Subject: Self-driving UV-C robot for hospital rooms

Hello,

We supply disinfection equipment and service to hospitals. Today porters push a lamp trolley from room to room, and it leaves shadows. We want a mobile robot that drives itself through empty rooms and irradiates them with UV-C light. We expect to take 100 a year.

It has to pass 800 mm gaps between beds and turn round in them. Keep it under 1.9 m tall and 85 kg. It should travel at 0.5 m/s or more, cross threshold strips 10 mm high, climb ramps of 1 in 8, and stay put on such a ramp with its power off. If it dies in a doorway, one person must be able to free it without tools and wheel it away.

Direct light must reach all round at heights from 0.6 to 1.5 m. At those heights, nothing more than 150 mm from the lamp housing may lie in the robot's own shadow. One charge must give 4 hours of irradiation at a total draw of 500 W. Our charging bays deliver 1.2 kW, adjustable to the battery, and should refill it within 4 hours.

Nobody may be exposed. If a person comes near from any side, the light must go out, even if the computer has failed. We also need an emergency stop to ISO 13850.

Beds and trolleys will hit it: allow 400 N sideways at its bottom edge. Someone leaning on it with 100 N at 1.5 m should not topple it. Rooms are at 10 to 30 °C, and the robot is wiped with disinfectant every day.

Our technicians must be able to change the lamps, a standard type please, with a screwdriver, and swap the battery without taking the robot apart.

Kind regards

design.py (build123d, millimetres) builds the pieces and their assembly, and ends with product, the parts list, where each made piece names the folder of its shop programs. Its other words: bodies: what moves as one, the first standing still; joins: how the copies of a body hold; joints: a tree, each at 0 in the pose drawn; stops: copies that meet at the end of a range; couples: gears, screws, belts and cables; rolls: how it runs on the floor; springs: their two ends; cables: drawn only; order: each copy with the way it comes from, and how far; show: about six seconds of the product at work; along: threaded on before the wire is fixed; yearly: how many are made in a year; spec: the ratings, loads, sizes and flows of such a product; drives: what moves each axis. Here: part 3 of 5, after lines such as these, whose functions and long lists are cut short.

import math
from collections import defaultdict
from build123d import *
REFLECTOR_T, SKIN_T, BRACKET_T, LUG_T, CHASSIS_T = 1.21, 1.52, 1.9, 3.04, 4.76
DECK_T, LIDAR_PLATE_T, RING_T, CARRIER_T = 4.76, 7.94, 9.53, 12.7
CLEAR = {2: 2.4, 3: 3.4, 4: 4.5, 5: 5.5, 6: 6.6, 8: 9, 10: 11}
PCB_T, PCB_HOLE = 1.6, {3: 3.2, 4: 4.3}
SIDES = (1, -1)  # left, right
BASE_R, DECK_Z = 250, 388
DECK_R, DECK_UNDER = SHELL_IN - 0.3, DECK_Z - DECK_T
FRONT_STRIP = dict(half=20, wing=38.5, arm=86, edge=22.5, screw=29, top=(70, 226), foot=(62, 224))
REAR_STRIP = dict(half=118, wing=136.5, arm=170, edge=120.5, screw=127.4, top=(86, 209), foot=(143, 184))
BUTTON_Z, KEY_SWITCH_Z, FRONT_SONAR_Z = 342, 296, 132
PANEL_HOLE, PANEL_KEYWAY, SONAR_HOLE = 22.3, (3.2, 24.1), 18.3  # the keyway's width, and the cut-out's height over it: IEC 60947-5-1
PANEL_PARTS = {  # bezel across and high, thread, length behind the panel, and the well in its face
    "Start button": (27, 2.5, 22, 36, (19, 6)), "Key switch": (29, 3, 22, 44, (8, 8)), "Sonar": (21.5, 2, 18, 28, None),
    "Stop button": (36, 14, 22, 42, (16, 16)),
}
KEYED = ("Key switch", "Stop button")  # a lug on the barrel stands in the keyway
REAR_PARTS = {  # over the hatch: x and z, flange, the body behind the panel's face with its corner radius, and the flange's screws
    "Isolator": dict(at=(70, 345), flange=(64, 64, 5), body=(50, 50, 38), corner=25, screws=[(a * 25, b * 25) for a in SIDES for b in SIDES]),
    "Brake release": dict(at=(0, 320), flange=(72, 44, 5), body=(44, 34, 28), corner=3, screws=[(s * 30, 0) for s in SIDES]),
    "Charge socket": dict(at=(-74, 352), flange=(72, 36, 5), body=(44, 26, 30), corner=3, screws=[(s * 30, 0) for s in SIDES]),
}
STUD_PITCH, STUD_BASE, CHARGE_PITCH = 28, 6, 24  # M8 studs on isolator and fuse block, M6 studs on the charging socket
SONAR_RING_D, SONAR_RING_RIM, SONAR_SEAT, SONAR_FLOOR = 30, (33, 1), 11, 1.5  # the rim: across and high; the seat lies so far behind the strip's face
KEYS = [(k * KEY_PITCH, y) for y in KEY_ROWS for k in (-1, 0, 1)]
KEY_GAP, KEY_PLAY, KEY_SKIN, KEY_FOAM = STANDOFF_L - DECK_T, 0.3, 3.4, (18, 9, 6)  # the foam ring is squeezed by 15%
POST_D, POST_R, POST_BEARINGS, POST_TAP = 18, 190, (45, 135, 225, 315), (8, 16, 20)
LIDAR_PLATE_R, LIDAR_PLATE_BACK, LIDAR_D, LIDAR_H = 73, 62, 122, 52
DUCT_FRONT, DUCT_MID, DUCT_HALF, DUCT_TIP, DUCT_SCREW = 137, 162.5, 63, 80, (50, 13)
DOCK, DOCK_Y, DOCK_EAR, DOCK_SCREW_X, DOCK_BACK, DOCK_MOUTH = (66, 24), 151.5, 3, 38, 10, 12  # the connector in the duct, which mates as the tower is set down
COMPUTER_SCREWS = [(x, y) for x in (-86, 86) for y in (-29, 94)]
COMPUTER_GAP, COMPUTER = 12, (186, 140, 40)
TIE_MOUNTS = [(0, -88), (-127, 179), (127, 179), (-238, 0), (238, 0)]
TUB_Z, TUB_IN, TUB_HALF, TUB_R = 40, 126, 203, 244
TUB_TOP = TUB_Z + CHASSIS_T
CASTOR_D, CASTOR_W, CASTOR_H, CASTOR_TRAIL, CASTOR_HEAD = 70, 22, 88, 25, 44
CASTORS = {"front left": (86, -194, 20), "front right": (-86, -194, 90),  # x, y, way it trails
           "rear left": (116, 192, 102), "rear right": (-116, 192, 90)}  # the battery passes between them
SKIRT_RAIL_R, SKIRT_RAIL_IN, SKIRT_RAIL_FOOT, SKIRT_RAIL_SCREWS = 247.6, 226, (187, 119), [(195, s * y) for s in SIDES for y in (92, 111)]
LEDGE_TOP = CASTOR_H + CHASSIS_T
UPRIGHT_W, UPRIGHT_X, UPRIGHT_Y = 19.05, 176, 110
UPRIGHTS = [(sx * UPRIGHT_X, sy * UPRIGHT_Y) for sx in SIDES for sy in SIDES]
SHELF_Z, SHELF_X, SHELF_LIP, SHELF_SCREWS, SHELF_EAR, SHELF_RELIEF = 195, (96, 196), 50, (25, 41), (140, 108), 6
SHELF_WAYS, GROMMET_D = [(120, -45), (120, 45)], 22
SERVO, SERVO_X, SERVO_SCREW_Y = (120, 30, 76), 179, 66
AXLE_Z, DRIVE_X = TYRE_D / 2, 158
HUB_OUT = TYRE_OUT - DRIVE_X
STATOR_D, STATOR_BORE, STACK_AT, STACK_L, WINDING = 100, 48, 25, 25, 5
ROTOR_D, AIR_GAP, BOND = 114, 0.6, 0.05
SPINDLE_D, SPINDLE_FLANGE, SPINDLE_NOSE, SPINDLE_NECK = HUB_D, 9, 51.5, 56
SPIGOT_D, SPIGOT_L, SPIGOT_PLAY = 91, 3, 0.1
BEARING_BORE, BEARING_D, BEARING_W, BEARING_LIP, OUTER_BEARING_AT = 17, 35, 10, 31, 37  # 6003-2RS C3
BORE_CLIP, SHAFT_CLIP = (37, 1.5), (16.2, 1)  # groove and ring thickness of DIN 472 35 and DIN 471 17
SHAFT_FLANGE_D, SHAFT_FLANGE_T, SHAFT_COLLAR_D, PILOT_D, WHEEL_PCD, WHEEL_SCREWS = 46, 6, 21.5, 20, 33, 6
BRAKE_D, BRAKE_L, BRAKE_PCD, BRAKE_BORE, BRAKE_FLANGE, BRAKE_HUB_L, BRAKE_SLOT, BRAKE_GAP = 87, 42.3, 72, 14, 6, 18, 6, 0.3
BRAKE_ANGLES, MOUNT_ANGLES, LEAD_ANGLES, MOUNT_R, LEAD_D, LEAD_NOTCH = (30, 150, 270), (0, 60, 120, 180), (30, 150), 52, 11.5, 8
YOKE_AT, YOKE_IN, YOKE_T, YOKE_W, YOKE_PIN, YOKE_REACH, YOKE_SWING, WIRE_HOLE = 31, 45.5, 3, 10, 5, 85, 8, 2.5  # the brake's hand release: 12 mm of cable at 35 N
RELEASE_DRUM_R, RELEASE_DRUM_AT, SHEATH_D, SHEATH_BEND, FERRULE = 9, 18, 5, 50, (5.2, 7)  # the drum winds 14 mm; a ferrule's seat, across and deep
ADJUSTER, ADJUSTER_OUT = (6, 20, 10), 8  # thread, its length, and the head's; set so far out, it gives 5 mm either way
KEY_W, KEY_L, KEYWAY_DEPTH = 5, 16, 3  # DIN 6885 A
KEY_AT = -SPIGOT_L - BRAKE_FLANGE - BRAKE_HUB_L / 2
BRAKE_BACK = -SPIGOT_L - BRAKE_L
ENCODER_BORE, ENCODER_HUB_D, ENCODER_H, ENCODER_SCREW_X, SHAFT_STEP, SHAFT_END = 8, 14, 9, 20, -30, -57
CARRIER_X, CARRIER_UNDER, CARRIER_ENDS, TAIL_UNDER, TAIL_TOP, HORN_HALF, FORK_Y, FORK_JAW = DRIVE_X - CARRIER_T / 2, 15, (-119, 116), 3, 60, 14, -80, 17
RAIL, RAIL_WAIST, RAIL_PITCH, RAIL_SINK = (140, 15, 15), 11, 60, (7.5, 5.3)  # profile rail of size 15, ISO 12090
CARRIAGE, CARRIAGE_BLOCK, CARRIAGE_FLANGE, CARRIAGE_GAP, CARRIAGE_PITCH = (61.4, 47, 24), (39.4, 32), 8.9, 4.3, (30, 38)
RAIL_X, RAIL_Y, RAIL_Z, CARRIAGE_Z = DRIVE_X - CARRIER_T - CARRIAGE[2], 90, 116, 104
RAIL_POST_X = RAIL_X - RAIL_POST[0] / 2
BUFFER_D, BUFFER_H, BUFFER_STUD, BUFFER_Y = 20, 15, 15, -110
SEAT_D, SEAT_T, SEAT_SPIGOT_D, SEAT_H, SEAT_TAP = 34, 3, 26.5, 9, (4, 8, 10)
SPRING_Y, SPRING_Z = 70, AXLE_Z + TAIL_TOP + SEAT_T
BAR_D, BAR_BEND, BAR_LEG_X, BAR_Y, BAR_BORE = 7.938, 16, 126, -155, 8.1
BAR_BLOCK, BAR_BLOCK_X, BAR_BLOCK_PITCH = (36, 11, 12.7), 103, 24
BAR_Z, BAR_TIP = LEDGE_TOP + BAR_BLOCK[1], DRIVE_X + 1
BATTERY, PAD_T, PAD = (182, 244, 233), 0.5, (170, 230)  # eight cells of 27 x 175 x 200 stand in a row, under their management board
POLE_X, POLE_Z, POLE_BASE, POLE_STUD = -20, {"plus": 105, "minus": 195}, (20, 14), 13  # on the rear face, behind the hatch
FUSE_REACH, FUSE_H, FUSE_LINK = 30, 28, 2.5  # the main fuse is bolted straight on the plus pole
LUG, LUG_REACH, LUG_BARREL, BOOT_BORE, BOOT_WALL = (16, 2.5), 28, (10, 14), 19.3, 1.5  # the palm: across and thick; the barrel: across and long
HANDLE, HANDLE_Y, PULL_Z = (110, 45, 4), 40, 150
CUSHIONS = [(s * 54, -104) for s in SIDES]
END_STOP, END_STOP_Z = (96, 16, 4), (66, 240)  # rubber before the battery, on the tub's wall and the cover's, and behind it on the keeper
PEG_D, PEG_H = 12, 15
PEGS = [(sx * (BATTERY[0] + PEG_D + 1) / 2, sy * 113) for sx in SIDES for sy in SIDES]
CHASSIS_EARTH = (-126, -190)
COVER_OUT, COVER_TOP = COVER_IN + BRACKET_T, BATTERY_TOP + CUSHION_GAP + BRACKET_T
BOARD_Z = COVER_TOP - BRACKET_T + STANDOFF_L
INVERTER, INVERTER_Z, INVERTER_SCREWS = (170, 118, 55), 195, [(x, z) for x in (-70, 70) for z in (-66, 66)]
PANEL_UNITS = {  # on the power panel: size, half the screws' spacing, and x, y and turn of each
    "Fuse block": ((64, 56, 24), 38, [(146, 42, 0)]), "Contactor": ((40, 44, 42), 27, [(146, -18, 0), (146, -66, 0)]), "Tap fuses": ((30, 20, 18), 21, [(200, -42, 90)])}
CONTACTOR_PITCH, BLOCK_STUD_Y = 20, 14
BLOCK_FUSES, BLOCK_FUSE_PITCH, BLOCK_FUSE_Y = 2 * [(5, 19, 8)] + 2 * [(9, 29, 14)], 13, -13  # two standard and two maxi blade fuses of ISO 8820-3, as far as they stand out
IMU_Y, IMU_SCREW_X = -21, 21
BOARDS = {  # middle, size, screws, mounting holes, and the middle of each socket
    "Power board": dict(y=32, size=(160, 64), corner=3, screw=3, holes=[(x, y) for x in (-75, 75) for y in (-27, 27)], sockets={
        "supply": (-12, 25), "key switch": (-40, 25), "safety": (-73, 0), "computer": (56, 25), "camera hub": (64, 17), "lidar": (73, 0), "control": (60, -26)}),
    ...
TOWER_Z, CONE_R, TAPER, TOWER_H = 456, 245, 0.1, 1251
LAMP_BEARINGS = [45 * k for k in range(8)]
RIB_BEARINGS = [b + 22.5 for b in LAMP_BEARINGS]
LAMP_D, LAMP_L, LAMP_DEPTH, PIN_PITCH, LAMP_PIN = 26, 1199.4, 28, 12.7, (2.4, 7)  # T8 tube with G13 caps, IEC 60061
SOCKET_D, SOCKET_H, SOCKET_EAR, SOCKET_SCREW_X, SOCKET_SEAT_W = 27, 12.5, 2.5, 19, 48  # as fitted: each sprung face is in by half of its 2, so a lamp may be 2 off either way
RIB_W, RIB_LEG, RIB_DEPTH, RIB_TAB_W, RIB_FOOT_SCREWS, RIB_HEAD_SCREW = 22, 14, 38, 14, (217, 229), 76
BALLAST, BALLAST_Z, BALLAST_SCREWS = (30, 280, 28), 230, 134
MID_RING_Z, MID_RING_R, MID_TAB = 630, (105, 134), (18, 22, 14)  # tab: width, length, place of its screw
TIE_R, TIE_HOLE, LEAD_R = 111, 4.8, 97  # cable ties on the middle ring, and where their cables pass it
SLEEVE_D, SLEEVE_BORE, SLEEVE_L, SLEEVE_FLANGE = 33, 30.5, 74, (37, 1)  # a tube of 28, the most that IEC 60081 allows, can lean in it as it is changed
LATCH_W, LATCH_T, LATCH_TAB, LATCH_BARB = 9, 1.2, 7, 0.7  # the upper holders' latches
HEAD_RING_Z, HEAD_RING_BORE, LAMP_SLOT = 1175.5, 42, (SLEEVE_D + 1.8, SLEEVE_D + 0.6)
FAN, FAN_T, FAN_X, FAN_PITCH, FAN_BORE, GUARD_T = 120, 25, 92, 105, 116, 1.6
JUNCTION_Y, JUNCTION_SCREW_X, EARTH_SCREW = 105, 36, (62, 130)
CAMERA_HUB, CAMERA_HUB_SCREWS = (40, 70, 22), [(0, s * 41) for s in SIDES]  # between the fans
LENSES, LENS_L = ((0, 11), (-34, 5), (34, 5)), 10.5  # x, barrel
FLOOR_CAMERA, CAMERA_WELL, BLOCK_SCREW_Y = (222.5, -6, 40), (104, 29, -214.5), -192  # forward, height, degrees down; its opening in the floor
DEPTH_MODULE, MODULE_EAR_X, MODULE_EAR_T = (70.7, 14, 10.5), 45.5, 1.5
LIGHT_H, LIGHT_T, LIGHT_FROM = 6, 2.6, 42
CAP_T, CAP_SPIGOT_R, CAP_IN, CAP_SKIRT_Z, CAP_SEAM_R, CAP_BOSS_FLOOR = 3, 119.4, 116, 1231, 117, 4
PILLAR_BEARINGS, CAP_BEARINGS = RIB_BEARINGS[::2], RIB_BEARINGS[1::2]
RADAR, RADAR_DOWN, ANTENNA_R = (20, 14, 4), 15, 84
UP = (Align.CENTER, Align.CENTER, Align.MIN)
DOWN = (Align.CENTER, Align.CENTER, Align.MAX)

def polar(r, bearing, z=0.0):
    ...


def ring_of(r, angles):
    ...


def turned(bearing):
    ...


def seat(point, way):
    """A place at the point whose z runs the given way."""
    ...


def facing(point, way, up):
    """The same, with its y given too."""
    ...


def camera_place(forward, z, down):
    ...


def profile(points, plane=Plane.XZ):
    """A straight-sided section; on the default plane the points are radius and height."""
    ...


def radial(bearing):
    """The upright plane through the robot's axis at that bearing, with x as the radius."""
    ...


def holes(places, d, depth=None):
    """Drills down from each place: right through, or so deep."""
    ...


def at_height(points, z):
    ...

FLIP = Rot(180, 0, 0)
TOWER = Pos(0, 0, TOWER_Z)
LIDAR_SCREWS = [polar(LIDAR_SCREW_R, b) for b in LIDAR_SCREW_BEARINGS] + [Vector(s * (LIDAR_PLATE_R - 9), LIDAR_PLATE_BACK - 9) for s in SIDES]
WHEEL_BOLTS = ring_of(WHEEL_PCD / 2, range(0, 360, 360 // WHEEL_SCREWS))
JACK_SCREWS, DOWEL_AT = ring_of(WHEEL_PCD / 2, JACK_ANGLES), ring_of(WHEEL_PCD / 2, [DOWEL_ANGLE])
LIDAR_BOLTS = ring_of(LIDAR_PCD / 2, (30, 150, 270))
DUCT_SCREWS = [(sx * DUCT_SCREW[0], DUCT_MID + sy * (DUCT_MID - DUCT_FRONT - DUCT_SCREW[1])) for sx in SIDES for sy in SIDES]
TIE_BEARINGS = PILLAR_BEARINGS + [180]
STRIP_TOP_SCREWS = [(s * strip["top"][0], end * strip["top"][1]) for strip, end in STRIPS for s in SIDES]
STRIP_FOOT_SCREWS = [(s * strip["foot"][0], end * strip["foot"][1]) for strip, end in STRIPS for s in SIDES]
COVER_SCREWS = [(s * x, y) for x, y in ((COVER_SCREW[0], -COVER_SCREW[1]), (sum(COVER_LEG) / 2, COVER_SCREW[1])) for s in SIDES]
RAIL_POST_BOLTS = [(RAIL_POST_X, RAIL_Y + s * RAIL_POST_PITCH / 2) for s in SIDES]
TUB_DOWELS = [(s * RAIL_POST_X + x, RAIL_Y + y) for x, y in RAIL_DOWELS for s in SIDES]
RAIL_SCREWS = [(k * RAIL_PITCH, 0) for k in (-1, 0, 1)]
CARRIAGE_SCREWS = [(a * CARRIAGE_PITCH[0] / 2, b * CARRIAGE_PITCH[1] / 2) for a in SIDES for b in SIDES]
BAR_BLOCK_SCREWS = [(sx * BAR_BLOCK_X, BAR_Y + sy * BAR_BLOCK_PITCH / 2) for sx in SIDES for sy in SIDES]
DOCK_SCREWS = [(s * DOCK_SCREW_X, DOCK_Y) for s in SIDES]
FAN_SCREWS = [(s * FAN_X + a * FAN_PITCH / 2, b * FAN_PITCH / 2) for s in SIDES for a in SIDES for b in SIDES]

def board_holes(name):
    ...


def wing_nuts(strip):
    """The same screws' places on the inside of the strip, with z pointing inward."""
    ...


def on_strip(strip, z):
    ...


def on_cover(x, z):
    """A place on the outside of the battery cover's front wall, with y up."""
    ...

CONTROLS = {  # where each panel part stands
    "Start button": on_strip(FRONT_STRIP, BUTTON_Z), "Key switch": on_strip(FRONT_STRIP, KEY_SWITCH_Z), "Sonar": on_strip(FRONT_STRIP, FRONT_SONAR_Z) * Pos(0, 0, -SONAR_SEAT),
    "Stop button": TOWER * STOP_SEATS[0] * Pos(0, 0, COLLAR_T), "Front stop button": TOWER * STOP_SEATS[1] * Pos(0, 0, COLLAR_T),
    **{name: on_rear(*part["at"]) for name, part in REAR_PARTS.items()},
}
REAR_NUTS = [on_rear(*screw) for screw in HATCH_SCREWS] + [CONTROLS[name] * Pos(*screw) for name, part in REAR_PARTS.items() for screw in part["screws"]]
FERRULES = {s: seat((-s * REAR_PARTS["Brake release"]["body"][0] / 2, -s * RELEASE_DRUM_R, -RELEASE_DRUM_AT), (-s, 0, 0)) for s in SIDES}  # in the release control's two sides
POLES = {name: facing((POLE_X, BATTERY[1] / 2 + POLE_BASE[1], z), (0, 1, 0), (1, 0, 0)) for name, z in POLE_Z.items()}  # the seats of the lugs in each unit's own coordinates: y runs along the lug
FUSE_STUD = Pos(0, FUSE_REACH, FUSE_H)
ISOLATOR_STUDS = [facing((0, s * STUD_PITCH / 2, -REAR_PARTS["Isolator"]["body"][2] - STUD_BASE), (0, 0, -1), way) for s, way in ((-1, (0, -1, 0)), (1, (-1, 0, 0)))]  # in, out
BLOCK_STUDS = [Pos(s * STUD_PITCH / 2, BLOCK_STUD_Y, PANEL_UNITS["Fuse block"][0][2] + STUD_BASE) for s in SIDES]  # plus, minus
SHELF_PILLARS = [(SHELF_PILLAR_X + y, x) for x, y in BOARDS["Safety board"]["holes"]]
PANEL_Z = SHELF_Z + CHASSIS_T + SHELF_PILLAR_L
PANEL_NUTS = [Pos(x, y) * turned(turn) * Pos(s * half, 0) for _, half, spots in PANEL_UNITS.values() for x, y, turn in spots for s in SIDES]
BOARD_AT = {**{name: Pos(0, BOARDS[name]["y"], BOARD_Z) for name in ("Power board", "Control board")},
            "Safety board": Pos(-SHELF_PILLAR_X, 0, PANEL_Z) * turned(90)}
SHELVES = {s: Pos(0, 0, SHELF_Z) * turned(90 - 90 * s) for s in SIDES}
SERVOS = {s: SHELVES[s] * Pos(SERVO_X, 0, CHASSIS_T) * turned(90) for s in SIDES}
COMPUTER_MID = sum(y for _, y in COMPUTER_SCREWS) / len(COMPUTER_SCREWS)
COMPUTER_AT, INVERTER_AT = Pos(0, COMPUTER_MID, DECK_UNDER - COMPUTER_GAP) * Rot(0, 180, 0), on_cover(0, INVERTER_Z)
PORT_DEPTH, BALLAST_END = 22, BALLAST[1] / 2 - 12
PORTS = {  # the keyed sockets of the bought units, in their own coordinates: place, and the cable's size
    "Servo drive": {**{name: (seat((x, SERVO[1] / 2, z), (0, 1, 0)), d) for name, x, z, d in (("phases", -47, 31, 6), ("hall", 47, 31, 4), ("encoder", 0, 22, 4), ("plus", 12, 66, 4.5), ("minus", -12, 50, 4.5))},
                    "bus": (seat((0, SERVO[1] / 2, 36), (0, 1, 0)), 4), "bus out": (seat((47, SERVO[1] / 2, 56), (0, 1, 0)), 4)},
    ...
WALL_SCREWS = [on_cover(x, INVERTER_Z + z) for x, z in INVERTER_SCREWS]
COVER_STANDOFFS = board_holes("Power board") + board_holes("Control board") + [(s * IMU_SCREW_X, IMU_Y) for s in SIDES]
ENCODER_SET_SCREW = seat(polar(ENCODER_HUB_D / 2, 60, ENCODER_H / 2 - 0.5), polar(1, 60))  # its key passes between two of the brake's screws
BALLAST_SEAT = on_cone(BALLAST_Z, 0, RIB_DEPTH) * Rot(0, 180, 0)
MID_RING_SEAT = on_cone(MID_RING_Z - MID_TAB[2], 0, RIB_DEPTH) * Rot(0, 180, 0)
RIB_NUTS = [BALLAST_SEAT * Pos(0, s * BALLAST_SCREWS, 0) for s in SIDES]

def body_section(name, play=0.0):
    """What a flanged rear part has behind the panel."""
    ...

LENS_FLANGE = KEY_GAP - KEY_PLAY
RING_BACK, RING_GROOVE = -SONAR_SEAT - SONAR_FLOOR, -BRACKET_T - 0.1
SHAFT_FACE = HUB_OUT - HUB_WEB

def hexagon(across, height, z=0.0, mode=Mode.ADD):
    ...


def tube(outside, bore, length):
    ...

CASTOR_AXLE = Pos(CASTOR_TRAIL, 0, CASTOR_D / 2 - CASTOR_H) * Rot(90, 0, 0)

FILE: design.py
def make_stator():
    with BuildPart() as stack:
        add(tube(STATOR_D, STATOR_BORE, STACK_L))
        with PolarLocations(STATOR_D / 2, 27):
            Box(4, 2, STACK_L, align=UP, mode=Mode.SUBTRACT)  # slot mouths
    return stack.part


def make_winding():
    with BuildPart() as coils:
        add(tube(STATOR_D - 6, SPINDLE_NECK + 8, WINDING))
        chamfer(coils.edges().group_by(Axis.Z)[-1], 1.5)
        with Locations((0, 0, 1)):
            with PolarLocations(STATOR_D * 0.4, 27):
                Box(20, 1.2, WINDING, align=UP, mode=Mode.SUBTRACT)  # between the coils
    return coils.part


def make_magnet_ring():
    with BuildPart() as ring:
        add(tube(ROTOR_D, STATOR_D + 2 * AIR_GAP, STACK_L + 2))
        with PolarLocations(STATOR_D / 2 + AIR_GAP, 30):
            Box(5, 0.8, STACK_L + 2, align=UP, mode=Mode.SUBTRACT)  # between the magnets
    return ring.part

def make_brake_body():
    """Flange, armature plate and coil body; the friction disc runs between the first two."""
    with BuildPart() as body:
        Cylinder(BRAKE_D / 2, BRAKE_L, align=UP)
        chamfer(body.edges().sort_by(Axis.Z)[-1], 0.9)
        holes([Pos(0, 0, BRAKE_FLANGE + BRAKE_SLOT)], BRAKE_D, BRAKE_SLOT)
        with Locations(*ring_of(BRAKE_PCD / 2, BRAKE_ANGLES)):
            Cylinder(4, BRAKE_L / 2, align=UP)
        holes([Pos(0, 0, BRAKE_L)], 52, 0.8)
        holes([(0, 0)], 25)
        holes(ring_of(BRAKE_PCD / 2, BRAKE_ANGLES), 4.3)
        holes([seat((s * BRAKE_D / 2, 0, YOKE_AT), (s, 0, 0)) for s in SIDES], YOKE_PIN + 0.1, 5)
    return body.part


def make_brake_yoke():
    """The hand release: tilted on its pins, it draws the armature plate back; its own springs return it."""
    out = YOKE_IN + YOKE_T
    with BuildPart() as yoke:
        with BuildSketch(Plane.XY.offset(YOKE_AT)):
            Circle(out)
            Circle(YOKE_IN, mode=Mode.SUBTRACT)
            with Locations((0, -YOKE_PIN)):
                Rectangle(3 * out, out, align=(Align.CENTER, Align.MAX), mode=Mode.SUBTRACT)
        extrude(amount=YOKE_W / 2, both=True)
        with Locations((0, YOKE_IN + 1, YOKE_AT)):
            Box(12, YOKE_REACH + 5 - YOKE_IN, 4, align=(Align.CENTER, Align.MIN, Align.CENTER))
        with Locations(*[seat((s * (YOKE_IN + 1), 0, YOKE_AT), (s, 0, 0)) for s in SIDES]):
            Cylinder(YOKE_PIN / 2, 7, align=DOWN)
        holes([(0, YOKE_REACH)], WIRE_HOLE)
    return yoke.part


def make_brake_disc():
    with BuildPart() as disc:
        with Locations((0, 0, BRAKE_FLANGE + BRAKE_GAP / 2)):
            Cylinder(BRAKE_PCD / 2 - 5, BRAKE_SLOT - BRAKE_GAP, align=UP)
            Cylinder(12, BRAKE_HUB_L, align=UP)
        Hole(BRAKE_BORE / 2)
        Box(KEY_W, BRAKE_BORE / 2 + KEY_W - KEYWAY_DEPTH + 0.3, BRAKE_L, align=(Align.CENTER, Align.MIN, Align.MIN), mode=Mode.SUBTRACT)
    return disc.part


def make_encoder_hub():
    """The code wheel's hub, tapped for a set screw."""
    with BuildPart() as hub:
        add(tube(ENCODER_HUB_D, ENCODER_BORE + 0.02, ENCODER_H - 1))
        with Locations(ENCODER_SET_SCREW):
            Hole(1.5, ENCODER_HUB_D / 2)
    return hub.part


def make_encoder():
    with BuildPart() as case:
        with BuildSketch():
            RectangleRounded(29, 34, 5)
        extrude(amount=ENCODER_H)
        with BuildSketch():
            SlotCenterToCenter(2 * ENCODER_SCREW_X, 8)
        extrude(amount=2)
        holes([(0, 0)], ENCODER_HUB_D + 0.2)
        with Locations(Pos(0, 0, 0.5) * ENCODER_SET_SCREW):
            Hole(2, 12)
        holes([(s * ENCODER_SCREW_X, 0) for s in SIDES], CLEAR[3])
    return case.part


# ================================================================ Bought units: electrics
def cased(size, ears, hole=CLEAR[4], ear_t=2.0, corner=3.0, ribs=0):
    """A closed unit on its foot plate, with a hole at each ear."""
    x, y, z = size
    with BuildPart() as unit:
        with BuildSketch():
            RectangleRounded(x, y, corner)
        extrude(amount=z)
        if ribs:
            with Locations((0, 0, z)):
                with GridLocations(x / (ribs + 1), 1, ribs, 1):
                    Box(0.5 * x / (ribs + 1), y, 6, mode=Mode.SUBTRACT)
        if ears:
            reach = [2 * max(abs(e[k]) for e in ears) + 2.6 * hole for k in (0, 1)]
            with BuildSketch():
                RectangleRounded(*reach, hole)
            extrude(amount=ear_t)
            holes(ears, hole)
    return unit.part


def pair(half):
    return [(s * half, 0) for s in SIDES]


def with_ports(body, piece):
    """A unit with its sockets; a rib in each keys its plug."""
    with BuildPart() as unit:
        add(body)
        for place, d in PORTS[piece].values():
            with Locations(place):
                Box(d + 4, d + 4, 3, align=UP)
                Box(d + 2, d + 2, 3, align=UP, mode=Mode.SUBTRACT)
                with Locations((d / 2 + 1, d / 2 + 1, 0)):
                    Box(2, 2, 3, align=UP)
    return unit.part


def make_servo_drive():
    return with_ports(cased(SERVO, pair(SERVO_SCREW_Y), ribs=12), "Servo drive")


def make_inverter():
    return with_ports(cased(INVERTER, INVERTER_SCREWS, ribs=16), "Inverter")


def make_ballast():
    return with_ports(cased((BALLAST[0], 2 * BALLAST_END, BALLAST[2]), [(0, s * BALLAST_SCREWS) for s in SIDES], ear_t=1, corner=0.5), "Ballast")


def studded(body, studs, height, d, length=12):
    """A unit with terminal studs on its top."""
    with BuildPart() as unit:
        add(body)
        with Locations(*at_height(studs, height)):
            Cylinder(d, 4, align=UP)
            Cylinder(d / 2, length, align=UP)
    return unit.part


def pole_studs(seats, base):
    """Adds an M8 stud on its insulating base at each lug's seat."""
    with Locations(*seats):
        Cylinder(POLE_BASE[0] / 2, base, align=DOWN)
        Cylinder(4, POLE_STUD, align=UP)


def make_battery():
    """It is drawn out by the handle on its rear face, and lifted by the two on top; all three lie folded flat."""
    top, (wide, deep, thick) = BATTERY[2], HANDLE
    with BuildPart() as battery:
        add(cased(BATTERY, [], corner=8))
        chamfer(battery.edges().group_by(Axis.Z)[-1], 3)
        pole_studs(POLES.values(), POLE_BASE[1])
        with BuildSketch(*[Plane(place) for place in (Pos(0, HANDLE_Y, top), Pos(0, -HANDLE_Y, top), facing((0, BATTERY[1] / 2, PULL_Z), (0, 1, 0), (0, 0, 1)))]):
            RectangleRounded(wide, deep, 14)
            RectangleRounded(wide - 16, deep - 16, 6, mode=Mode.SUBTRACT)
        extrude(amount=thick)
    return battery.part


def make_battery_lug():
    (across, thick), (barrel, length) = LUG, LUG_BARREL
    with BuildPart() as lug:
        with BuildSketch():
            Circle(across / 2)
            Rectangle(barrel - 1, LUG_REACH - length + 2, align=(Align.CENTER, Align.MIN))
        extrude(amount=thick)
        with Locations(Pos(0, LUG_REACH, barrel / 2) * Rot(-90, 0, 0)):
            Cylinder(barrel / 2, length, align=DOWN)
        Hole(4.2)
    return lug.part


def make_pole_boot():
    """Stretched over the pole's base, it covers nut and lug."""
    r, high, barrel = BOOT_BORE / 2, POLE_STUD + 1, LUG_BARREL[0]
    with BuildPart() as boot:
        for wall, mode in ((BOOT_WALL, Mode.ADD), (0, Mode.SUBTRACT)):
            with Locations((0, 0, -4)):
                Cylinder(r + wall, high + 4 + wall, align=UP, mode=mode)
                Box(barrel + 0.4 + 2 * wall, LUG_REACH + 2, barrel + 4.2 + wall, align=(Align.CENTER, Align.MIN, Align.MIN), mode=mode)
    return boot.part


def make_pole_cap():
    """Covers the nut that holds the main fuse."""
    with BuildPart() as cap:
        Cylinder(9, POLE_STUD - FUSE_LINK + 2.5, align=UP)
        fillet(cap.edges().sort_by(Axis.Z)[-1], 2)
        hexagon(12.7, POLE_STUD - FUSE_LINK + 1, mode=Mode.SUBTRACT)
    return cap.part


def panel_case(piece, **more):
    size, half, _ = PANEL_UNITS[piece]
    return cased(size, pair(half), **more)


def make_contactor():
    return studded(panel_case("Contactor", corner=16), pair(CONTACTOR_PITCH / 2), PANEL_UNITS["Contactor"][0][2], 5)


def make_main_fuse():
    """An insulated link for the pole's stud, and beside it the cube fuse on a stud of its own."""
    across = POLE_BASE[0]
    with BuildPart() as fuse:
        with BuildSketch():
            SlotCenterPoint((0, FUSE_REACH / 2), (0, 0), across)
        extrude(amount=FUSE_LINK)
        Hole(4.2)
        with Locations((0, FUSE_REACH, 0)):
            Box(across + 2, across + 2, FUSE_H - STUD_BASE, align=UP)
        pole_studs([FUSE_STUD], STUD_BASE)
    return fuse.part


def make_fuse_block():
    with BuildPart() as block:
        add(panel_case("Fuse block"))
        pole_studs(BLOCK_STUDS, STUD_BASE)
        for k, fuse in enumerate(BLOCK_FUSES):
            with Locations(((k - (len(BLOCK_FUSES) - 1) / 2) * BLOCK_FUSE_PITCH, BLOCK_FUSE_Y, PANEL_UNITS["Fuse block"][0][2])):
                Box(*fuse, align=UP)
    return block.part


def dock_half(back, front):
    """Stands on its ears at z = 0."""
    with BuildPart() as half:
        with BuildSketch(Plane.XY.offset(-back)):
            RectangleRounded(*DOCK, 3)
        extrude(amount=back + front)
        with BuildSketch():
            RectangleRounded(2 * DOCK_SCREW_X + 10, DOCK[1] - 8, 4)
        extrude(amount=DOCK_EAR)
        holes(pair(DOCK_SCREW_X), CLEAR[4])
    return half.part


DOCK_FACE = (TOWER_Z - DECK_Z - 1) / 2


def make_tower_socket():
    with BuildPart() as socket:
        add(dock_half(DOCK_BACK, DOCK_FACE))
        with Locations((0, 0, DOCK_FACE)):
            Box(DOCK[0] - 5, DOCK[1] - 5, DOCK_MOUTH, align=DOWN, mode=Mode.SUBTRACT)
        chamfer(socket.faces().sort_by(Axis.Z)[-1].inner_wires()[0].edges(), 1.5)
    return socket.part


def make_tower_plug():
    with BuildPart() as plug:
        add(dock_half(RING_T, DOCK_FACE))
        with Locations((0, 0, DOCK_FACE)):
            Box(DOCK[0] - 5.4, DOCK[1] - 5.4, DOCK_MOUTH, align=UP)
        chamfer(plug.edges().group_by(Axis.Z)[-1], 1.5)
    return plug.part


def make_camera_hub():
    return with_ports(cased(CAMERA_HUB, CAMERA_HUB_SCREWS), "Camera hub")


def make_computer():
    with BuildPart() as computer:
        add(with_ports(cased(COMPUTER, [], corner=4, ribs=17), "Computer"))
        holes([Pos(x, y - COMPUTER_MID, 0) * FLIP for x, y in COMPUTER_SCREWS], 3, 10)
    return computer.part


def make_lidar_base():
    with BuildPart() as base:
        Cylinder(LIDAR_D / 2, 16, align=UP)
        chamfer(base.edges().sort_by(Axis.Z)[-1], 1)
        holes([p * FLIP for p in at_height(LIDAR_BOLTS, 0)], 4, 10)
    return base.part


def make_lidar_window():
    with BuildPart() as window:
        Cylinder(LIDAR_D / 2 - 2, LIDAR_H - 16, align=UP)
        fillet(window.edges().sort_by(Axis.Z)[-1], 3)
    return window.part


def make_depth_module():
    """Looks along z from its front face: two imagers and a projector."""
    length, high, deep = DEPTH_MODULE
    with BuildPart() as module:
        Box(length, high, deep, align=DOWN)
        with Locations((0, 0, -deep)):
            Box(2 * MODULE_EAR_X + 6, 6, MODULE_EAR_T, align=UP)
        holes(pair(25), 9, 0.8)
        holes([(-6, 0)], 7, 0.8)
        holes(pair(MODULE_EAR_X), CLEAR[2])
    return module.part


def make_radar():
    """Looks along z from its front face."""
    with BuildPart() as radar:
        with BuildSketch():
            RectangleRounded(*RADAR[:2], 1)
        extrude(amount=-RADAR[2])
    return radar.part


def make_lens_camera(d):
    with BuildPart() as camera:
        Cylinder(d / 2, LENS_L, align=DOWN)
        fillet(camera.edges().sort_by(Axis.Z)[-1], d / 8)
    return camera.part


def make_lamp():
    with BuildPart() as lamp:
        Cylinder(LAMP_D / 2 - 0.3, LAMP_L, align=UP)
        for end in (Pos(0, 0, LAMP_L), FLIP):
            with Locations(end):
                Cylinder(LAMP_D / 2, 15, align=DOWN)
                with Locations(*pair(PIN_PITCH / 2)):
                    Cylinder(LAMP_PIN[0] / 2, LAMP_PIN[1], align=UP)
    return lamp.part


def make_lamp_holder():
    with BuildPart() as holder:
        Cylinder(SOCKET_D / 2, SOCKET_H, align=UP)
        chamfer(holder.edges().sort_by(Axis.Z)[-1], 0.8)
        with BuildSketch():
            SlotCenterToCenter(2 * SOCKET_SCREW_X, 9)
        extrude(amount=SOCKET_EAR)
        holes(pair(SOCKET_SCREW_X), CLEAR[3])
        with Locations(*at_height(pair(PIN_PITCH / 2), SOCKET_H)):
            CounterSinkHole(LAMP_PIN[0] / 2 + 0.05, 3.5, LAMP_PIN[1] + 1.5, 90)  # funnels lead the pins in
    return holder.part


def make_upper_holder():
    """Pushed down on the lamp's pins, it closes the sleeve and latches round the crown's leaf; its two tabs, squeezed, let it go."""
    leg, under, high = SOCKET_SEAT_W / 2 + 0.2, SOCKET_EAR + SLEEVE_FLANGE[1] + LUG_T + 0.1, SOCKET_H + SLEEVE_FLANGE[1]
    latch = [(0, 0), (leg, 0), (leg, -LATCH_TAB), (leg + LATCH_T, -LATCH_TAB), (leg + LATCH_T, under + 3), (leg + 0.4, under + 3), (leg - LATCH_BARB, under + 0.5), (leg - LATCH_BARB, under), (leg, under), (leg, LATCH_T), (0, LATCH_T)]
    with BuildPart() as holder:
        Cylinder(SOCKET_D / 2, high, align=UP)
        chamfer(holder.edges().sort_by(Axis.Z)[-1], 0.8)
        Cylinder(SLEEVE_FLANGE[0] / 2, SOCKET_EAR, align=UP)
        for s in SIDES:
            extrude(profile([(s * x, z) for x, z in latch]), LATCH_W / 2, both=True)
        with Locations(*at_height(pair(PIN_PITCH / 2), high)):
            CounterSinkHole(LAMP_PIN[0] / 2 + 0.05, 3.5, LAMP_PIN[1] + 1.5, 90)
    return holder.part


def make_fan_frame(size, pitch, bore):
    """It blows along z, out past its struts."""
    with BuildPart() as frame:
        with BuildSketch():
            RectangleRounded(size, size, size / 20)
            Circle(bore / 2, mode=Mode.SUBTRACT)
        extrude(amount=FAN_T)
        with Locations((0, 0, FAN_T)):
            Cylinder(0.175 * size, 3, align=DOWN)
            Box(size - 1, size / 30, 3, align=DOWN)
            Box(size / 30, size - 1, 3, align=DOWN)
            Cylinder(4, FAN_T - 6, align=DOWN)
        with GridLocations(pitch, pitch, 2, 2):
            Hole(CLEAR[4] / 2)
    return frame.part


def make_fan_rotor(size):
    with BuildPart() as rotor:
        with Locations((0, 0, 12)):
            with PolarLocations(0.3 * size, 7):
                Box(0.3 * size, 0.2 * size, 1.2, rotation=(35, 0, 0))
        with Locations((0, 0, 2)):
            Cylinder(0.185 * size, FAN_T - 5.1, align=UP)
        holes([Pos(0, 0, FAN_T)], 8.1, FAN_T - 5.9)
    return rotor.part


def make_fan_filter():
    with BuildPart() as mesh:
        with BuildSketch():
            RectangleRounded(FAN, FAN, 6)
            with GridLocations(FAN_PITCH, FAN_PITCH, 2, 2):
                Circle(2.5, mode=Mode.SUBTRACT)
            with GridLocations(8, 1, 13, 1):
                Rectangle(5, 0.7 * FAN, mode=Mode.SUBTRACT)
        extrude(amount=1.5)
    return mesh.part


def make_fan_guard(size, pitch):
    with BuildPart() as guard:
        with BuildSketch():
            for r in range(size // 2 - 2, 10, -8):
                Circle(r)
                Circle(r - 1.6, mode=Mode.SUBTRACT)
            for angle in (45, 135):
                Rectangle(pitch * math.sqrt(2), 3, rotation=angle)
            with GridLocations(pitch, pitch, 2, 2):
                Circle(4.5)
                Circle(CLEAR[4] / 2, mode=Mode.SUBTRACT)
        extrude(amount=GUARD_T)
    return guard.part


def make_light_line():
    with BuildPart() as line:
        revolve(profile([(CAP_SPIGOT_R + 0.05, 0.1), (CAP_SPIGOT_R + LIGHT_T, 0.1), (CAP_SPIGOT_R + LIGHT_T - LIGHT_H * TAPER, LIGHT_H), (CAP_SPIGOT_R + 0.05, LIGHT_H)], radial(LIGHT_FROM)), Axis.Z, 360 - 2 * LIGHT_FROM)
    return line.part


# Panel parts stand with the panel's face at z = 0 and their threaded barrel behind it.
def make_panel_part(piece):
    bezel_d, bezel_h, barrel_d, length, well = PANEL_PARTS[piece]
    with BuildPart() as body:
        Cylinder(bezel_d / 2, bezel_h, align=UP)
        chamfer(body.edges().sort_by(Axis.Z)[-1], 0.45 * min(bezel_h, 3))
        Cylinder(barrel_d / 2, 14, align=DOWN)
        Cylinder(barrel_d / 2 - 1, length, align=DOWN)
        if piece in KEYED:
            Box(PANEL_KEYWAY[0] - 0.2, PANEL_KEYWAY[1] - PANEL_HOLE / 2 - 0.3, 1.5, align=(Align.CENTER, Align.MIN, Align.MAX))
        if well:
            holes([Pos(0, 0, bezel_h)], *well)
    return body.part


def make_button_plunger():
    with BuildPart() as plunger:
        Cylinder(7.45, 2.5, align=UP)
        Cylinder(7.45, 1.5, align=DOWN)
    return plunger.part


def make_key():
    with BuildPart() as key:
        Cylinder(3.95, 8, align=DOWN)
        with BuildSketch():
            RectangleRounded(11, 9, 2)
        extrude(amount=21)
        fillet(key.faces().sort_by(Axis.Z)[-1].edges(), 1.5)
    return key.part


def make_mushroom():
    with BuildPart() as head:
        Cylinder(7.95, 22, align=UP)
        with Locations((0, 0, 22)):
            Cylinder(20, 11, align=UP)
        fillet(head.edges().sort_by(Axis.Z)[-1], 7)
    return head.part


def flanged(name):
    """A rear part: its flange lies on the panel's face, and its body passes the cut-out."""
    part = REAR_PARTS[name]
    with BuildPart() as unit:
        with BuildSketch():
            RectangleRounded(*part["flange"][:2], 5)
        extrude(amount=part["flange"][2])
        extrude(body_section(name), -part["body"][2])
        holes(part["screws"], CLEAR[4])
    return unit.part


def make_isolator():
    with BuildPart() as isolator:
        add(flanged("Isolator"))
        holes([Pos(0, 0, REAR_PARTS["Isolator"]["flange"][2])], 10, 8)
        pole_studs(ISOLATOR_STUDS, STUD_BASE)
    return isolator.part


def make_charge_socket():
    part = REAR_PARTS["Charge socket"]
    with BuildPart() as socket:
        add(flanged("Charge socket"))
        with Locations((0, 0, part["flange"][2])):
            Box(38, 18, 20, align=DOWN, mode=Mode.SUBTRACT)
            with Locations((0, 7, 0)):
                Box(4, 4, 20, align=DOWN)  # the key
        with Locations(*at_height(pair(CHARGE_PITCH / 2), -part["body"][2])):
            Cylinder(6, 4, align=DOWN)
            Cylinder(3, 14, align=DOWN)
    return socket.part


def make_brake_release():
    """Each side seats a sheath's ferrule, in line with the drum's rim."""
    with BuildPart() as control:
        add(flanged("Brake release"))
        holes([(0, 0)], 10)
        holes([Pos(0, 0, -REAR_PARTS["Brake release"]["body"][2]) * FLIP], 2 * RELEASE_DRUM_R + 6, 15)
        holes(FERRULES.values(), *FERRULE)
        holes(FERRULES.values(), WIRE_HOLE, REAR_PARTS["Brake release"]["body"][0] / 2)
    return control.part


def make_turn_knob(length, shank=8):
    with BuildPart() as knob:
        Cylinder(4.95, shank, align=DOWN)
        Cylinder(15, 5, align=UP)
        with BuildSketch():
            SlotOverall(length, 10, rotation=90)
        extrude(amount=18)
    return knob.part


def make_release_handle():
    drum = REAR_PARTS["Brake release"]["flange"][2] + RELEASE_DRUM_AT
    with BuildPart() as handle:
        add(make_turn_knob(48, drum))
        with Locations((0, 0, -drum)):
            Cylinder(RELEASE_DRUM_R - 0.8, 9.6)
    return handle.part


# ================================================================ Places and order of assembly
PLACES, BODIES, JOINS, FASTENERS, STACK = defaultdict(list), defaultdict(list), [], {}, [[]]
ABOVE, BELOW = Vector(0, 0, 1), Vector(0, 0, -1)
SCREW_NAMES = {"ISO7380": "Button screw", "ISO4762": "Cap screw", "ISO10642": "Countersunk screw", "ISO4017": "Hexagon bolt", "TAPPING": "Tapping screw"}


def numbers(vector):
    return [round(v, 5) + 0.0 for v in Vector(vector)]


def z_of(place):
    return Plane(place).z_dir


def new(piece, place, body="frame"):
    """Places a further copy, and gives its name."""
    PLACES[piece].append(place)
    name = f"{piece}-{len(PLACES[piece])}"
    BODIES[body].append(name)
    return name


def put(names, way=None, travel=30, **more):
    names = [names] if isinstance(names, str) else list(names)
    STACK[-1].append({"put": names, **({} if way is None else {"from": numbers(way), "travel": travel}), **more})
    return names[0]


def fit(piece, place, way=None, travel=30, body="frame", **more):
    return put(new(piece, place, body), way, travel, **more)


def join(a, b, how):
    JOINS.append([a, b, how])


def aside():
    """Starts a group that is built on the bench."""
    STACK.append([])


def bring(name, way=None, travel=30, **more):
    """Ends that group, and puts it in."""
    steps = STACK.pop()
    STACK[-1].append({"group": name, "steps": steps})
    put("@" + name, way, travel, **more)


def along_own_axes(piece, places, travel, body="frame", sign=1):
    ways = defaultdict(list)
    for place in places:
        ways[tuple(numbers(z_of(place) * sign))].append(new(piece, place, body))
    for way, names in ways.items():
        put(names, way, travel)
    return [name for names in ways.values() for name in names]


def screws(standard, d, length, places, body="frame", travel=None):
    """The robot shakes as it drives: every metric screw is bought with a locking patch on its thread."""
    size = f"{'' if standard == 'TAPPING' else 'M'}{d}x{length}"
    piece = f"{SCREW_NAMES[standard]} {size}"
    FASTENERS[piece] = {"bought": f"{standard} {size}", "finish": "black steel" if standard == "ISO10642" and d > 3 else "stainless steel"}
    return along_own_axes(piece, places, travel or length + 2, body)


def pressed(piece, places, sheet, travel=4, sign=1):
    for name in along_own_axes(piece, places, travel, sign=sign):
        join(name, sheet, "press")


def lift(places, z):
    return [place * Pos(0, 0, z) for place in places]


def on(place, points, z=0.0):
    return [place * p for p in at_height(points, z)]


def panel_unit(parts, place, nut, wall, **way):
    """A switch or sensor goes in from outside, and its nut from behind."""
    name = put([new(piece, place * Pos(0, 0, z), *body) for piece, z, *body in parts], z_of(place), 70)
    fit(nut, place * Pos(0, 0, -wall) * FLIP, None if way else -z_of(place), 55, **way)
    return name


def lugs(seats, unit):
    """A cable's lug, its nut and its boot on each stud."""
    along_own_axes("Battery lug", seats, 20)
    along_own_axes("Pole nut", lift(seats, LUG[1]), 15)
    for name in along_own_axes("Pole boot", seats, 25):
        join(name, unit, "press")


def drive_frame(side):
    """On a wheel's axle at the wheel carrier's outer face: z points outboard, y up."""
    return Plane(origin=(side * DRIVE_X, 0, AXLE_Z), x_dir=(0, side, 0), z_dir=(side, 0, 0)).location


def castor_frame(name):
    x, y, trail = CASTORS[name]
    return Pos(x, y, CASTOR_H) * Rot(0, 0, trail)


HAND = {1: "left", -1: "right"}

# ---- Chassis and castors
chassis = fit("Chassis", Pos())
pressed("Chassis dowel", at_height(TUB_DOWELS, TUB_Z), chassis, 10)
for castor in CASTORS:
    frame = castor_frame(castor)
    put([new("Castor head", frame), new("Castor fork", frame, f"{castor} fork"), new("Castor wheel", frame * CASTOR_AXLE, f"{castor} castor"), new("Castor tread", frame * CASTOR_AXLE, f"{castor} castor")], BELOW, 25)
along_own_axes("Lock nut M10", at_height([c[:2] for c in CASTORS.values()], LEDGE_TOP), 20)
for side in SIDES:
    fit("Buffer", Pos(side * CARRIER_X, BUFFER_Y, TUB_TOP), ABOVE, 15)
    fit("Lock nut M6", Pos(side * CARRIER_X, BUFFER_Y, TUB_Z) * FLIP, BELOW, 12)

# ---- Drives: each is built on the bench, with its carrier and rail
for side in SIDES:
    hand, axle, out = HAND[side], drive_frame(side), Vector(side, 0, 0)
    carrier, wheel, at = f"{hand} carrier", f"{hand} wheel", lambda z: axle * Pos(0, 0, z)
    back = lambda z: at(z) * Rot(0, 180, 0)
    aside()
    spindle = fit("Spindle", axle, body=carrier)
    for z in (0, OUTER_BEARING_AT):
        outer, inner = new("Bearing outer ring", at(z), carrier), new("Bearing inner ring", at(z), wheel)
        put([outer, inner], out, 50)
        join(inner, f"Wheel shaft-{len(PLACES['Spindle'])}", "press")
        if z == 0:
            fit("Bearing spacer", at(BEARING_W), out, 40, carrier)
            fit("Shaft spacer", at(BEARING_W), out, 45, wheel)
    join(fit("Bore circlip", at(OUTER_BEARING_AT + BEARING_W), out, 8, carrier), spindle, "snap")
    join(fit("Dust ring", at(SPINDLE_FLANGE), out, 50, carrier), spindle, "glue")
    stator = put([new("Stator", at(STACK_AT), carrier), new("Winding", at(STACK_AT + STACK_L), carrier), new("Winding", back(STACK_AT), carrier)], out, 40)
    join(stator, spindle, "glue")
    shaft = fit("Wheel shaft", axle, out, 110, wheel)
    join(fit("Shaft circlip", at(-SHAFT_CLIP[1]), -out, 60, wheel), shaft, "snap")
    join(fit("Dowel", on(axle, DOWEL_AT, SHAFT_FACE - SHAFT_FLANGE_T)[0], out, 10, wheel), shaft, "press")
    aside()
    fit("Wheel carrier", Plane(origin=(side * CARRIER_X - CARRIER_T / 2, 0, AXLE_Z), x_dir=(0, 1, 0), z_dir=(1, 0, 0)).location, body=carrier)
    seats = at_height([(side * CARRIER_X, end * SPRING_Y) for end in SIDES], SPRING_Z - SEAT_T)
    along_own_axes("Spring seat", seats, 10, carrier)
    screws("ISO4762", 4, 16, lift(seats, SEAT_H), carrier)
    fit("Adjuster nut", axle * Pos(0, YOKE_REACH), out, 5, carrier)
    fit("Adjuster", axle * Pos(0, YOKE_REACH, ADJUSTER_OUT), out, 20, carrier)
    bring(carrier, -out, 70)
    screws("ISO4762", 5, 20, on(back(-CARRIER_T), ring_of(MOUNT_R, MOUNT_ANGLES)), carrier)
    aside()
    rail, carriage = (Plane(origin=(side * RAIL_X, RAIL_Y, z), x_dir=ABOVE, z_dir=out).location for z in (RAIL_Z, CARRIAGE_Z))
    fit("Rail post", Pos(side * RAIL_POST_X, RAIL_Y, TUB_TOP) * turned(90 - 90 * side))
    fit("Rail", rail, out, 10)
    screws("ISO4762", 4, 20, on(rail, RAIL_SCREWS, RAIL[2] - RAIL_SINK[1]))
    fit("Carriage", carriage, BELOW, 90, carrier)
    bring(f"{hand} rail", -out, 40)
    screws("ISO4762", 5, 20, on(carriage, CARRIAGE_SCREWS, CARRIAGE[2] + CARRIER_T), carrier)
    fit("Parallel key", axle * Pos(0, BRAKE_BORE / 2 - KEYWAY_DEPTH, KEY_AT) * Rot(-90, 0, 0), ABOVE, 6, wheel)
    put([new("Brake body", back(-SPIGOT_L), carrier), new("Brake disc", back(-SPIGOT_L), wheel), new("Brake yoke", back(-SPIGOT_L), f"{hand} yoke")], -out, 60)
    fit("Encoder plate", back(BRAKE_BACK), -out, 15, carrier)
    screws("ISO4762", 4, 55, on(back(BRAKE_BACK), ring_of(BRAKE_PCD / 2, BRAKE_ANGLES), LUG_T), carrier)
    code_wheel = back(BRAKE_BACK - LUG_T - 0.5)
    put([new("Encoder hub", code_wheel, wheel), new("Encoder", back(BRAKE_BACK - LUG_T), carrier)], -out, 15)
    screws("ISO7380", 3, 5, on(back(BRAKE_BACK - LUG_T), pair(ENCODER_SCREW_X), 2), carrier)
    along_own_axes("Set screw M3x3", [code_wheel * ENCODER_SET_SCREW], 18, wheel)
    aside()
    hub = fit("Hub", axle, body=wheel)
    join(fit("Magnet ring", at(STACK_AT - 1), -out, 40, wheel), hub, "glue")
    join(fit("Tyre", axle, out, 50, wheel), hub, "glue")
    bring(wheel, out, 80)
    screws("ISO7380", 5, 10, on(axle, WHEEL_BOLTS, HUB_OUT), wheel)
    bring(f"{hand} drive", ABOVE, 160)
    screws("ISO4017", 6, 16, [Pos(side * x, y, TUB_Z) * FLIP for x, y in RAIL_POST_BOLTS])
for side in SIDES:
    fit("Skirt rail", Pos(0, 0, TUB_TOP) * turned(90 - 90 * side), (side, 0, 0), 60)
screws("ISO7380", 5, 10, at_height([(s * x, y) for x, y in SKIRT_RAIL_SCREWS for s in SIDES], TUB_TOP + CHASSIS_T))
put([new("Battery peg", place) for place in at_height(PEGS, TUB_TOP)], ABOVE, 10)
screws("ISO7380", 4, 20, at_height(PEGS, TUB_TOP + PEG_H))
fit("Earth terminal", Pos(*CHASSIS_EARTH, LEDGE_TOP), ABOVE)
screws("ISO7380", 4, 6, at_height([CHASSIS_EARTH], LEDGE_TOP + 1))

# ---- Uprights, springs and shelves
put([new("Upright", place) for place in at_height(UPRIGHTS, TUB_TOP)], ABOVE, 50)
screws("ISO4017", 6, 16, [place * FLIP for place in at_height(UPRIGHTS, TUB_Z)])
for side in SIDES:
    top, servo = SHELVES[side], SERVOS[side]
    coils = [(side * CARRIER_X, end * SPRING_Y) for end in SIDES]
    along_own_axes("Spring", at_height(coils, SPRING_Z), 20)
    aside()
    shelf = fit("Shelf", top)
    seats = [place * FLIP for place in at_height(coils, SHELF_Z)]
    along_own_axes("Spring seat", seats, 10)
    screws("ISO4762", 4, 16, lift(seats, SEAT_H))
    fit("Buffer", top * Pos(CARRIER_X, 0, 0) * FLIP, BELOW, 15)
    fit("Lock nut M6", top * Pos(CARRIER_X, 0, CHASSIS_T), ABOVE, 12)
    for name in along_own_axes("Grommet", on(top, SHELF_WAYS), 10):
        join(name, shelf, "snap")
    bring(f"{HAND[side]} shelf", ABOVE, 210)
    screws("ISO7380", 5, 16, [top * seat((UPRIGHT_X, end * (UPRIGHT_Y - UPRIGHT_W / 2 - CHASSIS_T), z), (0, -end, 0)) for end in SIDES for z in SHELF_SCREWS])
    screws("ISO4017", 6, 16, [Pos(side * x, y, SHELF_Z + CHASSIS_T) for x, y in RAIL_POST_BOLTS])
    fit("Servo drive", servo, ABOVE, 60)
    screws("ISO7380", 4, 6, on(servo, pair(SERVO_SCREW_Y), 2))
    along_own_axes("Board pillar", on(top, SHELF_PILLARS, CHASSIS_T), 12)
fit("Safety board", BOARD_AT["Safety board"], ABOVE)
screws("ISO7380", 4, 8, on(BOARD_AT["Safety board"], BOARDS["Safety board"]["holes"], PCB_T))
aside()
panel = fit("Power panel", Pos(0, 0, PANEL_Z))

pressed("Clinch nut M4", [place * FLIP for place in lift(PANEL_NUTS, PANEL_Z)], panel)
for piece, (_, _, spots) in PANEL_UNITS.items():
    along_own_axes(piece, [Pos(x, y, PANEL_Z + LUG_T) * turned(turn) for x, y, turn in spots], 20)
screws("ISO7380", 4, 8, lift(PANEL_NUTS, PANEL_Z + LUG_T + 2))
bring("power panel", ABOVE, 100)
screws("ISO7380", 4, 8, at_height(SHELF_PILLARS, PANEL_Z + LUG_T))
BLOCK_LUGS = [PLACES["Fuse block"][0] * stud for stud in BLOCK_STUDS]
lugs(BLOCK_LUGS, "Fuse block-1")

# ---- The battery's bay, and the electrics on its cover
join(fit("Battery pad", Pos(0, 0, TUB_TOP), ABOVE), chassis, "glue")
join(fit("End stop", on_cover(0, END_STOP_Z[0]) * Pos(0, 0, TUB_IN - COVER_OUT) * FLIP, (0, 1, 0), 10), chassis, "glue")
aside()
cover = fit("Battery cover", Pos())
pressed("Clinch nut M4", [place * Pos(0, 0, -BRACKET_T) * FLIP for place in WALL_SCREWS], cover)
pressed("Standoff", at_height(COVER_STANDOFFS, COVER_TOP - BRACKET_T), cover, 10, -1)
join(fit("End stop", on_cover(0, END_STOP_Z[1]) * Pos(0, 0, -BRACKET_T) * FLIP, (0, 1, 0), 10), cover, "glue")
for name in along_own_axes("Battery cushion", [place * FLIP for place in at_height(CUSHIONS, COVER_TOP - BRACKET_T)], 10):
    join(name, cover, "glue")
bring("battery cover", ABOVE, 300)
screws("ISO7380", 4, 6, at_height(COVER_SCREWS, LEDGE_TOP + BRACKET_T))
aside()
fit("Anti-roll bar", Pos(0, 0, BAR_Z))
for side in SIDES:
    fit("Bar roller", seat((side * (DRIVE_X - CARRIER_T), FORK_Y, BAR_Z), (side, 0, 0)), (side, 0, 0), 20, f"{HAND[side]} carrier")
    for way in (BELOW, ABOVE):
        fit("Bar block", facing((side * BAR_BLOCK_X - BAR_BLOCK[2] / 2, BAR_Y, BAR_Z), (1, 0, 0), way), way, 20)
bring("anti-roll bar", path=[[0, -25, 0], [0, 0, 16], [0, -150, 0]])  # into both forks from the front
screws("ISO4762", 5, 30, at_height(BAR_BLOCK_SCREWS, BAR_Z + BAR_BLOCK[1]))
fit("Inverter", INVERTER_AT, (0, -1, 0))
screws("ISO7380", 4, 6, lift(WALL_SCREWS, 2))
for piece in ("Power board", "Control board"):
    fit(piece, BOARD_AT[piece], ABOVE)
fit("Inertial unit", Pos(0, IMU_Y, BOARD_Z), ABOVE)
screws("ISO7380", 3, 6, at_height(COVER_STANDOFFS, BOARD_Z + PCB_T))

# ---- Front and rear strips with their controls
aside()
strip = fit("Front strip", Pos())
pressed("Clinch nut M4", wing_nuts(FRONT_STRIP), strip)
pressed("Clinch nut M3", [place * FLIP for place in at_height(STRIP_TOP_SCREWS[:2], DECK_UNDER - BRACKET_T)], strip)
panel_unit([("Start button", 0), ("Button light ring", -3.5), ("Button plunger", 0, "plunger")], CONTROLS["Start button"], "Panel nut", BRACKET_T)
join("Button light ring-1", "Start button-1", "press")  # it comes built into the button
panel_unit([("Key switch", 0), ("Key", 3, "key")], CONTROLS["Key switch"], "Panel nut", BRACKET_T)
horn = fit("Sonar ring", on_strip(FRONT_STRIP, FRONT_SONAR_Z), (0, -1, 0), 15)
join(fit("Ring circlip", on_strip(FRONT_STRIP, FRONT_SONAR_Z) * Pos(0, 0, RING_GROOVE) * FLIP, (0, 1, 0), 15), horn, "snap")
panel_unit([("Sonar", 0)], CONTROLS["Sonar"], "Sonar nut", SONAR_FLOOR)
bring("front strip", ABOVE, 5)
screws("ISO7380", 4, 6, at_height(STRIP_FOOT_SCREWS[:2], LEDGE_TOP + BRACKET_T), travel=40)
aside()
strip = fit("Rear strip", turned(180))
pressed("Clinch nut M4", [turned(180) * place for place in wing_nuts(REAR_STRIP)], strip)
pressed("Clinch nut M3", [place * FLIP for place in at_height(STRIP_TOP_SCREWS[2:], DECK_UNDER - BRACKET_T)], strip)
pressed("Clinch nut M4", [place * Pos(0, 0, -BRACKET_T) * FLIP for place in REAR_NUTS], strip)
for piece, *handle in (("Isolator", "Isolator knob", "knob"), ("Brake release", "Release handle", "release"), ("Charge socket",)):
    place, flange = CONTROLS[piece], REAR_PARTS[piece]["flange"][2]
    put([new(piece, place)] + ([new(handle[0], place * Pos(0, 0, flange), handle[1])] if handle else []), z_of(place), 70)
    screws("ISO7380", 4, 10, on(place, REAR_PARTS[piece]["screws"], flange))
ISOLATOR_LUGS = [CONTROLS["Isolator"] * stud for stud in ISOLATOR_STUDS]
lugs(ISOLATOR_LUGS, "Isolator-1")
bring("rear strip", ABOVE, 5)
screws("ISO7380", 4, 6, at_height(STRIP_FOOT_SCREWS[2:], LEDGE_TOP + BRACKET_T), travel=40)

# ---- Deck
aside()
deck = fit("Deck", Pos(0, 0, DECK_UNDER))
pressed("Deck standoff", [place * FLIP for place in at_height(board_holes("Key board"), DECK_Z)], deck, 10, -1)
put([new("Key lens", place) for place in at_height(KEYS, DECK_UNDER - LENS_FLANGE)], BELOW, 12)
KEY_BOARD_Z = DECK_UNDER - KEY_GAP - PCB_T
aside()
board = fit("Key board", Pos(0, BOARDS["Key board"]["y"], KEY_BOARD_Z))
for name in along_own_axes("Key foam", at_height(KEYS, KEY_BOARD_Z + PCB_T), 10):
    join(name, board, "glue")
bring("key board", BELOW, 10)
screws("ISO7380", 3, 6, [place * FLIP for place in at_height(board_holes("Key board"), KEY_BOARD_Z)])
along_own_axes("Tie mount", [place * FLIP for place in at_height(TIE_MOUNTS, DECK_UNDER)], 10)
screws("ISO10642", 3, 12, at_height(TIE_MOUNTS, DECK_Z))
put([new("Computer spacer", place) for place in at_height(COMPUTER_SCREWS, DECK_UNDER - COMPUTER_GAP)], BELOW, 10)
fit("Computer", COMPUTER_AT, BELOW, 20)
screws("ISO10642", 3, 25, at_height(COMPUTER_SCREWS, DECK_Z))
aside()
fit("Lidar plate", Pos(0, 0, DECK_Z))
put([new("Lidar base", Pos(0, 0, DECK_Z + LIDAR_PLATE_T)), new("Lidar window", Pos(0, 0, DECK_Z + LIDAR_PLATE_T + 16))], ABOVE)
screws("ISO10642", 4, 16, [place * FLIP for place in at_height(LIDAR_BOLTS, DECK_Z)])
bring("lidar", ABOVE, 20)
screws("ISO7380", 3, 12, at_height(LIDAR_SCREWS, DECK_Z + LIDAR_PLATE_T))
fit("Tower socket", Pos(0, DOCK_Y, DECK_Z), ABOVE, 20)
screws("ISO7380", 4, 8, at_height(DOCK_SCREWS, DECK_Z + DOCK_EAR), travel=40)
for b in (0, 180):
    fit("Duct half", Pos(0, DUCT_MID, DECK_Z) * turned(b) * Pos(0, DUCT_FRONT - DUCT_MID, 0), ABOVE, 70)
screws("ISO7380", 4, 6, at_height(DUCT_SCREWS, DECK_Z + SKIN_T), travel=80)
bring("deck", ABOVE, 70)
screws("ISO10642", 5, 16, at_height(UPRIGHTS, DECK_Z))
screws("ISO10642", 3, 10, at_height(STRIP_TOP_SCREWS, DECK_Z))

# ---- Tower: floor, frame and reflectors
aside()
floor = fit("Tower floor", TOWER)
put([new("Post", Pos(polar(POST_R, b, DECK_Z))) for b in POST_BEARINGS], BELOW)
screws("ISO10642", 8, 20, [TOWER * Pos(polar(POST_R, b, RING_T)) for b in POST_BEARINGS])
for place in on(TOWER, pair(FAN_X), RING_T):
    put([new("Fan frame", place), new("Fan rotor", place)], ABOVE)
    fit("Fan guard", place * Pos(0, 0, FAN_T), ABOVE, 10)
screws("ISO4762", 4, 35, on(TOWER, FAN_SCREWS, RING_T + FAN_T + GUARD_T))
fit("Tower plug", TOWER * Pos(0, DOCK_Y) * FLIP, BELOW, 20)
screws("ISO7380", 4, 10, [place * FLIP for place in on(TOWER, DOCK_SCREWS, -DOCK_EAR)], travel=50)
fit("Camera hub", TOWER * Pos(0, 0, RING_T), ABOVE)
screws("ISO7380", 4, 10, on(TOWER, CAMERA_HUB_SCREWS, RING_T + 2))
for name in along_own_axes("Fan filter", [place * FLIP for place in on(TOWER, pair(FAN_X))], 10):
    join(name, floor, "glue")
fit("Junction box", TOWER * Pos(0, JUNCTION_Y, RING_T), ABOVE)
screws("ISO7380", 4, 10, on(TOWER * Pos(0, JUNCTION_Y), pair(JUNCTION_SCREW_X), RING_T + 2))
fit("Earth terminal", TOWER * Pos(*EARTH_SCREW, RING_T), ABOVE)
screws("ISO7380", 4, 10, on(TOWER, [EARTH_SCREW], RING_T + 1))
aside()
camera = TOWER * camera_place(*FLOOR_CAMERA)
fit("Depth module", camera)
put([new("Camera block", place) for place in on(TOWER, pair(MODULE_EAR_X))], -z_of(camera), 10)
screws("TAPPING", 2.2, 6.5, on(camera, pair(MODULE_EAR_X), MODULE_EAR_T - DEPTH_MODULE[2]))
bring("floor camera", ABOVE, 30)
screws("ISO7380", 3, 10, on(TOWER * Pos(0, BLOCK_SCREW_Y), pair(MODULE_EAR_X), RING_T + CAP_T))
for b in RIB_BEARINGS:
    aside()
    rib = fit("Rib", TOWER * turned(b))
    pressed("Clinch nut M4", [TOWER * Pos(polar(RIB_HEAD_SCREW, b, HEAD_RING_Z - SKIN_T)) * FLIP], rib)
    if b in PILLAR_BEARINGS:
        pressed("Clinch nut M4", [TOWER * turned(b) * place * Pos(0, 0, -SKIN_T) * FLIP for place in RIB_NUTS], rib)
        place = TOWER * turned(b) * BALLAST_SEAT
        fit("Ballast", place, z_of(place), 20)
        screws("ISO7380", 4, 6, on(place, [(0, s * BALLAST_SCREWS) for s in SIDES], 1))
    bring(f"rib at {b}", polar(1, b), 60)
    screws("ISO7380", 4, 10, [TOWER * Pos(polar(r, b, RING_T + SKIN_T)) for r in RIB_FOOT_SCREWS])
    if b == RIB_BEARINGS[1]:  # two ribs stand before the middle ring is hung on them
        aside()
        ring = fit("Middle ring", TOWER * Pos(0, 0, MID_RING_Z))
        pressed("Clinch nut M4", [TOWER * turned(k) * MID_RING_SEAT * Pos(0, 0, SKIN_T) for k in RIB_BEARINGS], ring)
        for k in TIE_BEARINGS:
            join(fit("Lead tie" if k in PILLAR_BEARINGS else "Riser tie", TOWER * turned(k) * Pos(0, -TIE_R, MID_RING_Z), ABOVE, 10), ring, "snap")
        bring("middle ring", -polar(1, LAMP_BEARINGS[1]), 20)
    if b != RIB_BEARINGS[0]:
        screws("ISO7380", 4, 6, [TOWER * turned(k) * MID_RING_SEAT * Pos(0, 0, -SKIN_T) * FLIP for k in (RIB_BEARINGS[:2] if b == RIB_BEARINGS[1] else [b])])
aside()
fit("Head ring", TOWER * Pos(0, 0, HEAD_RING_Z))
aside()
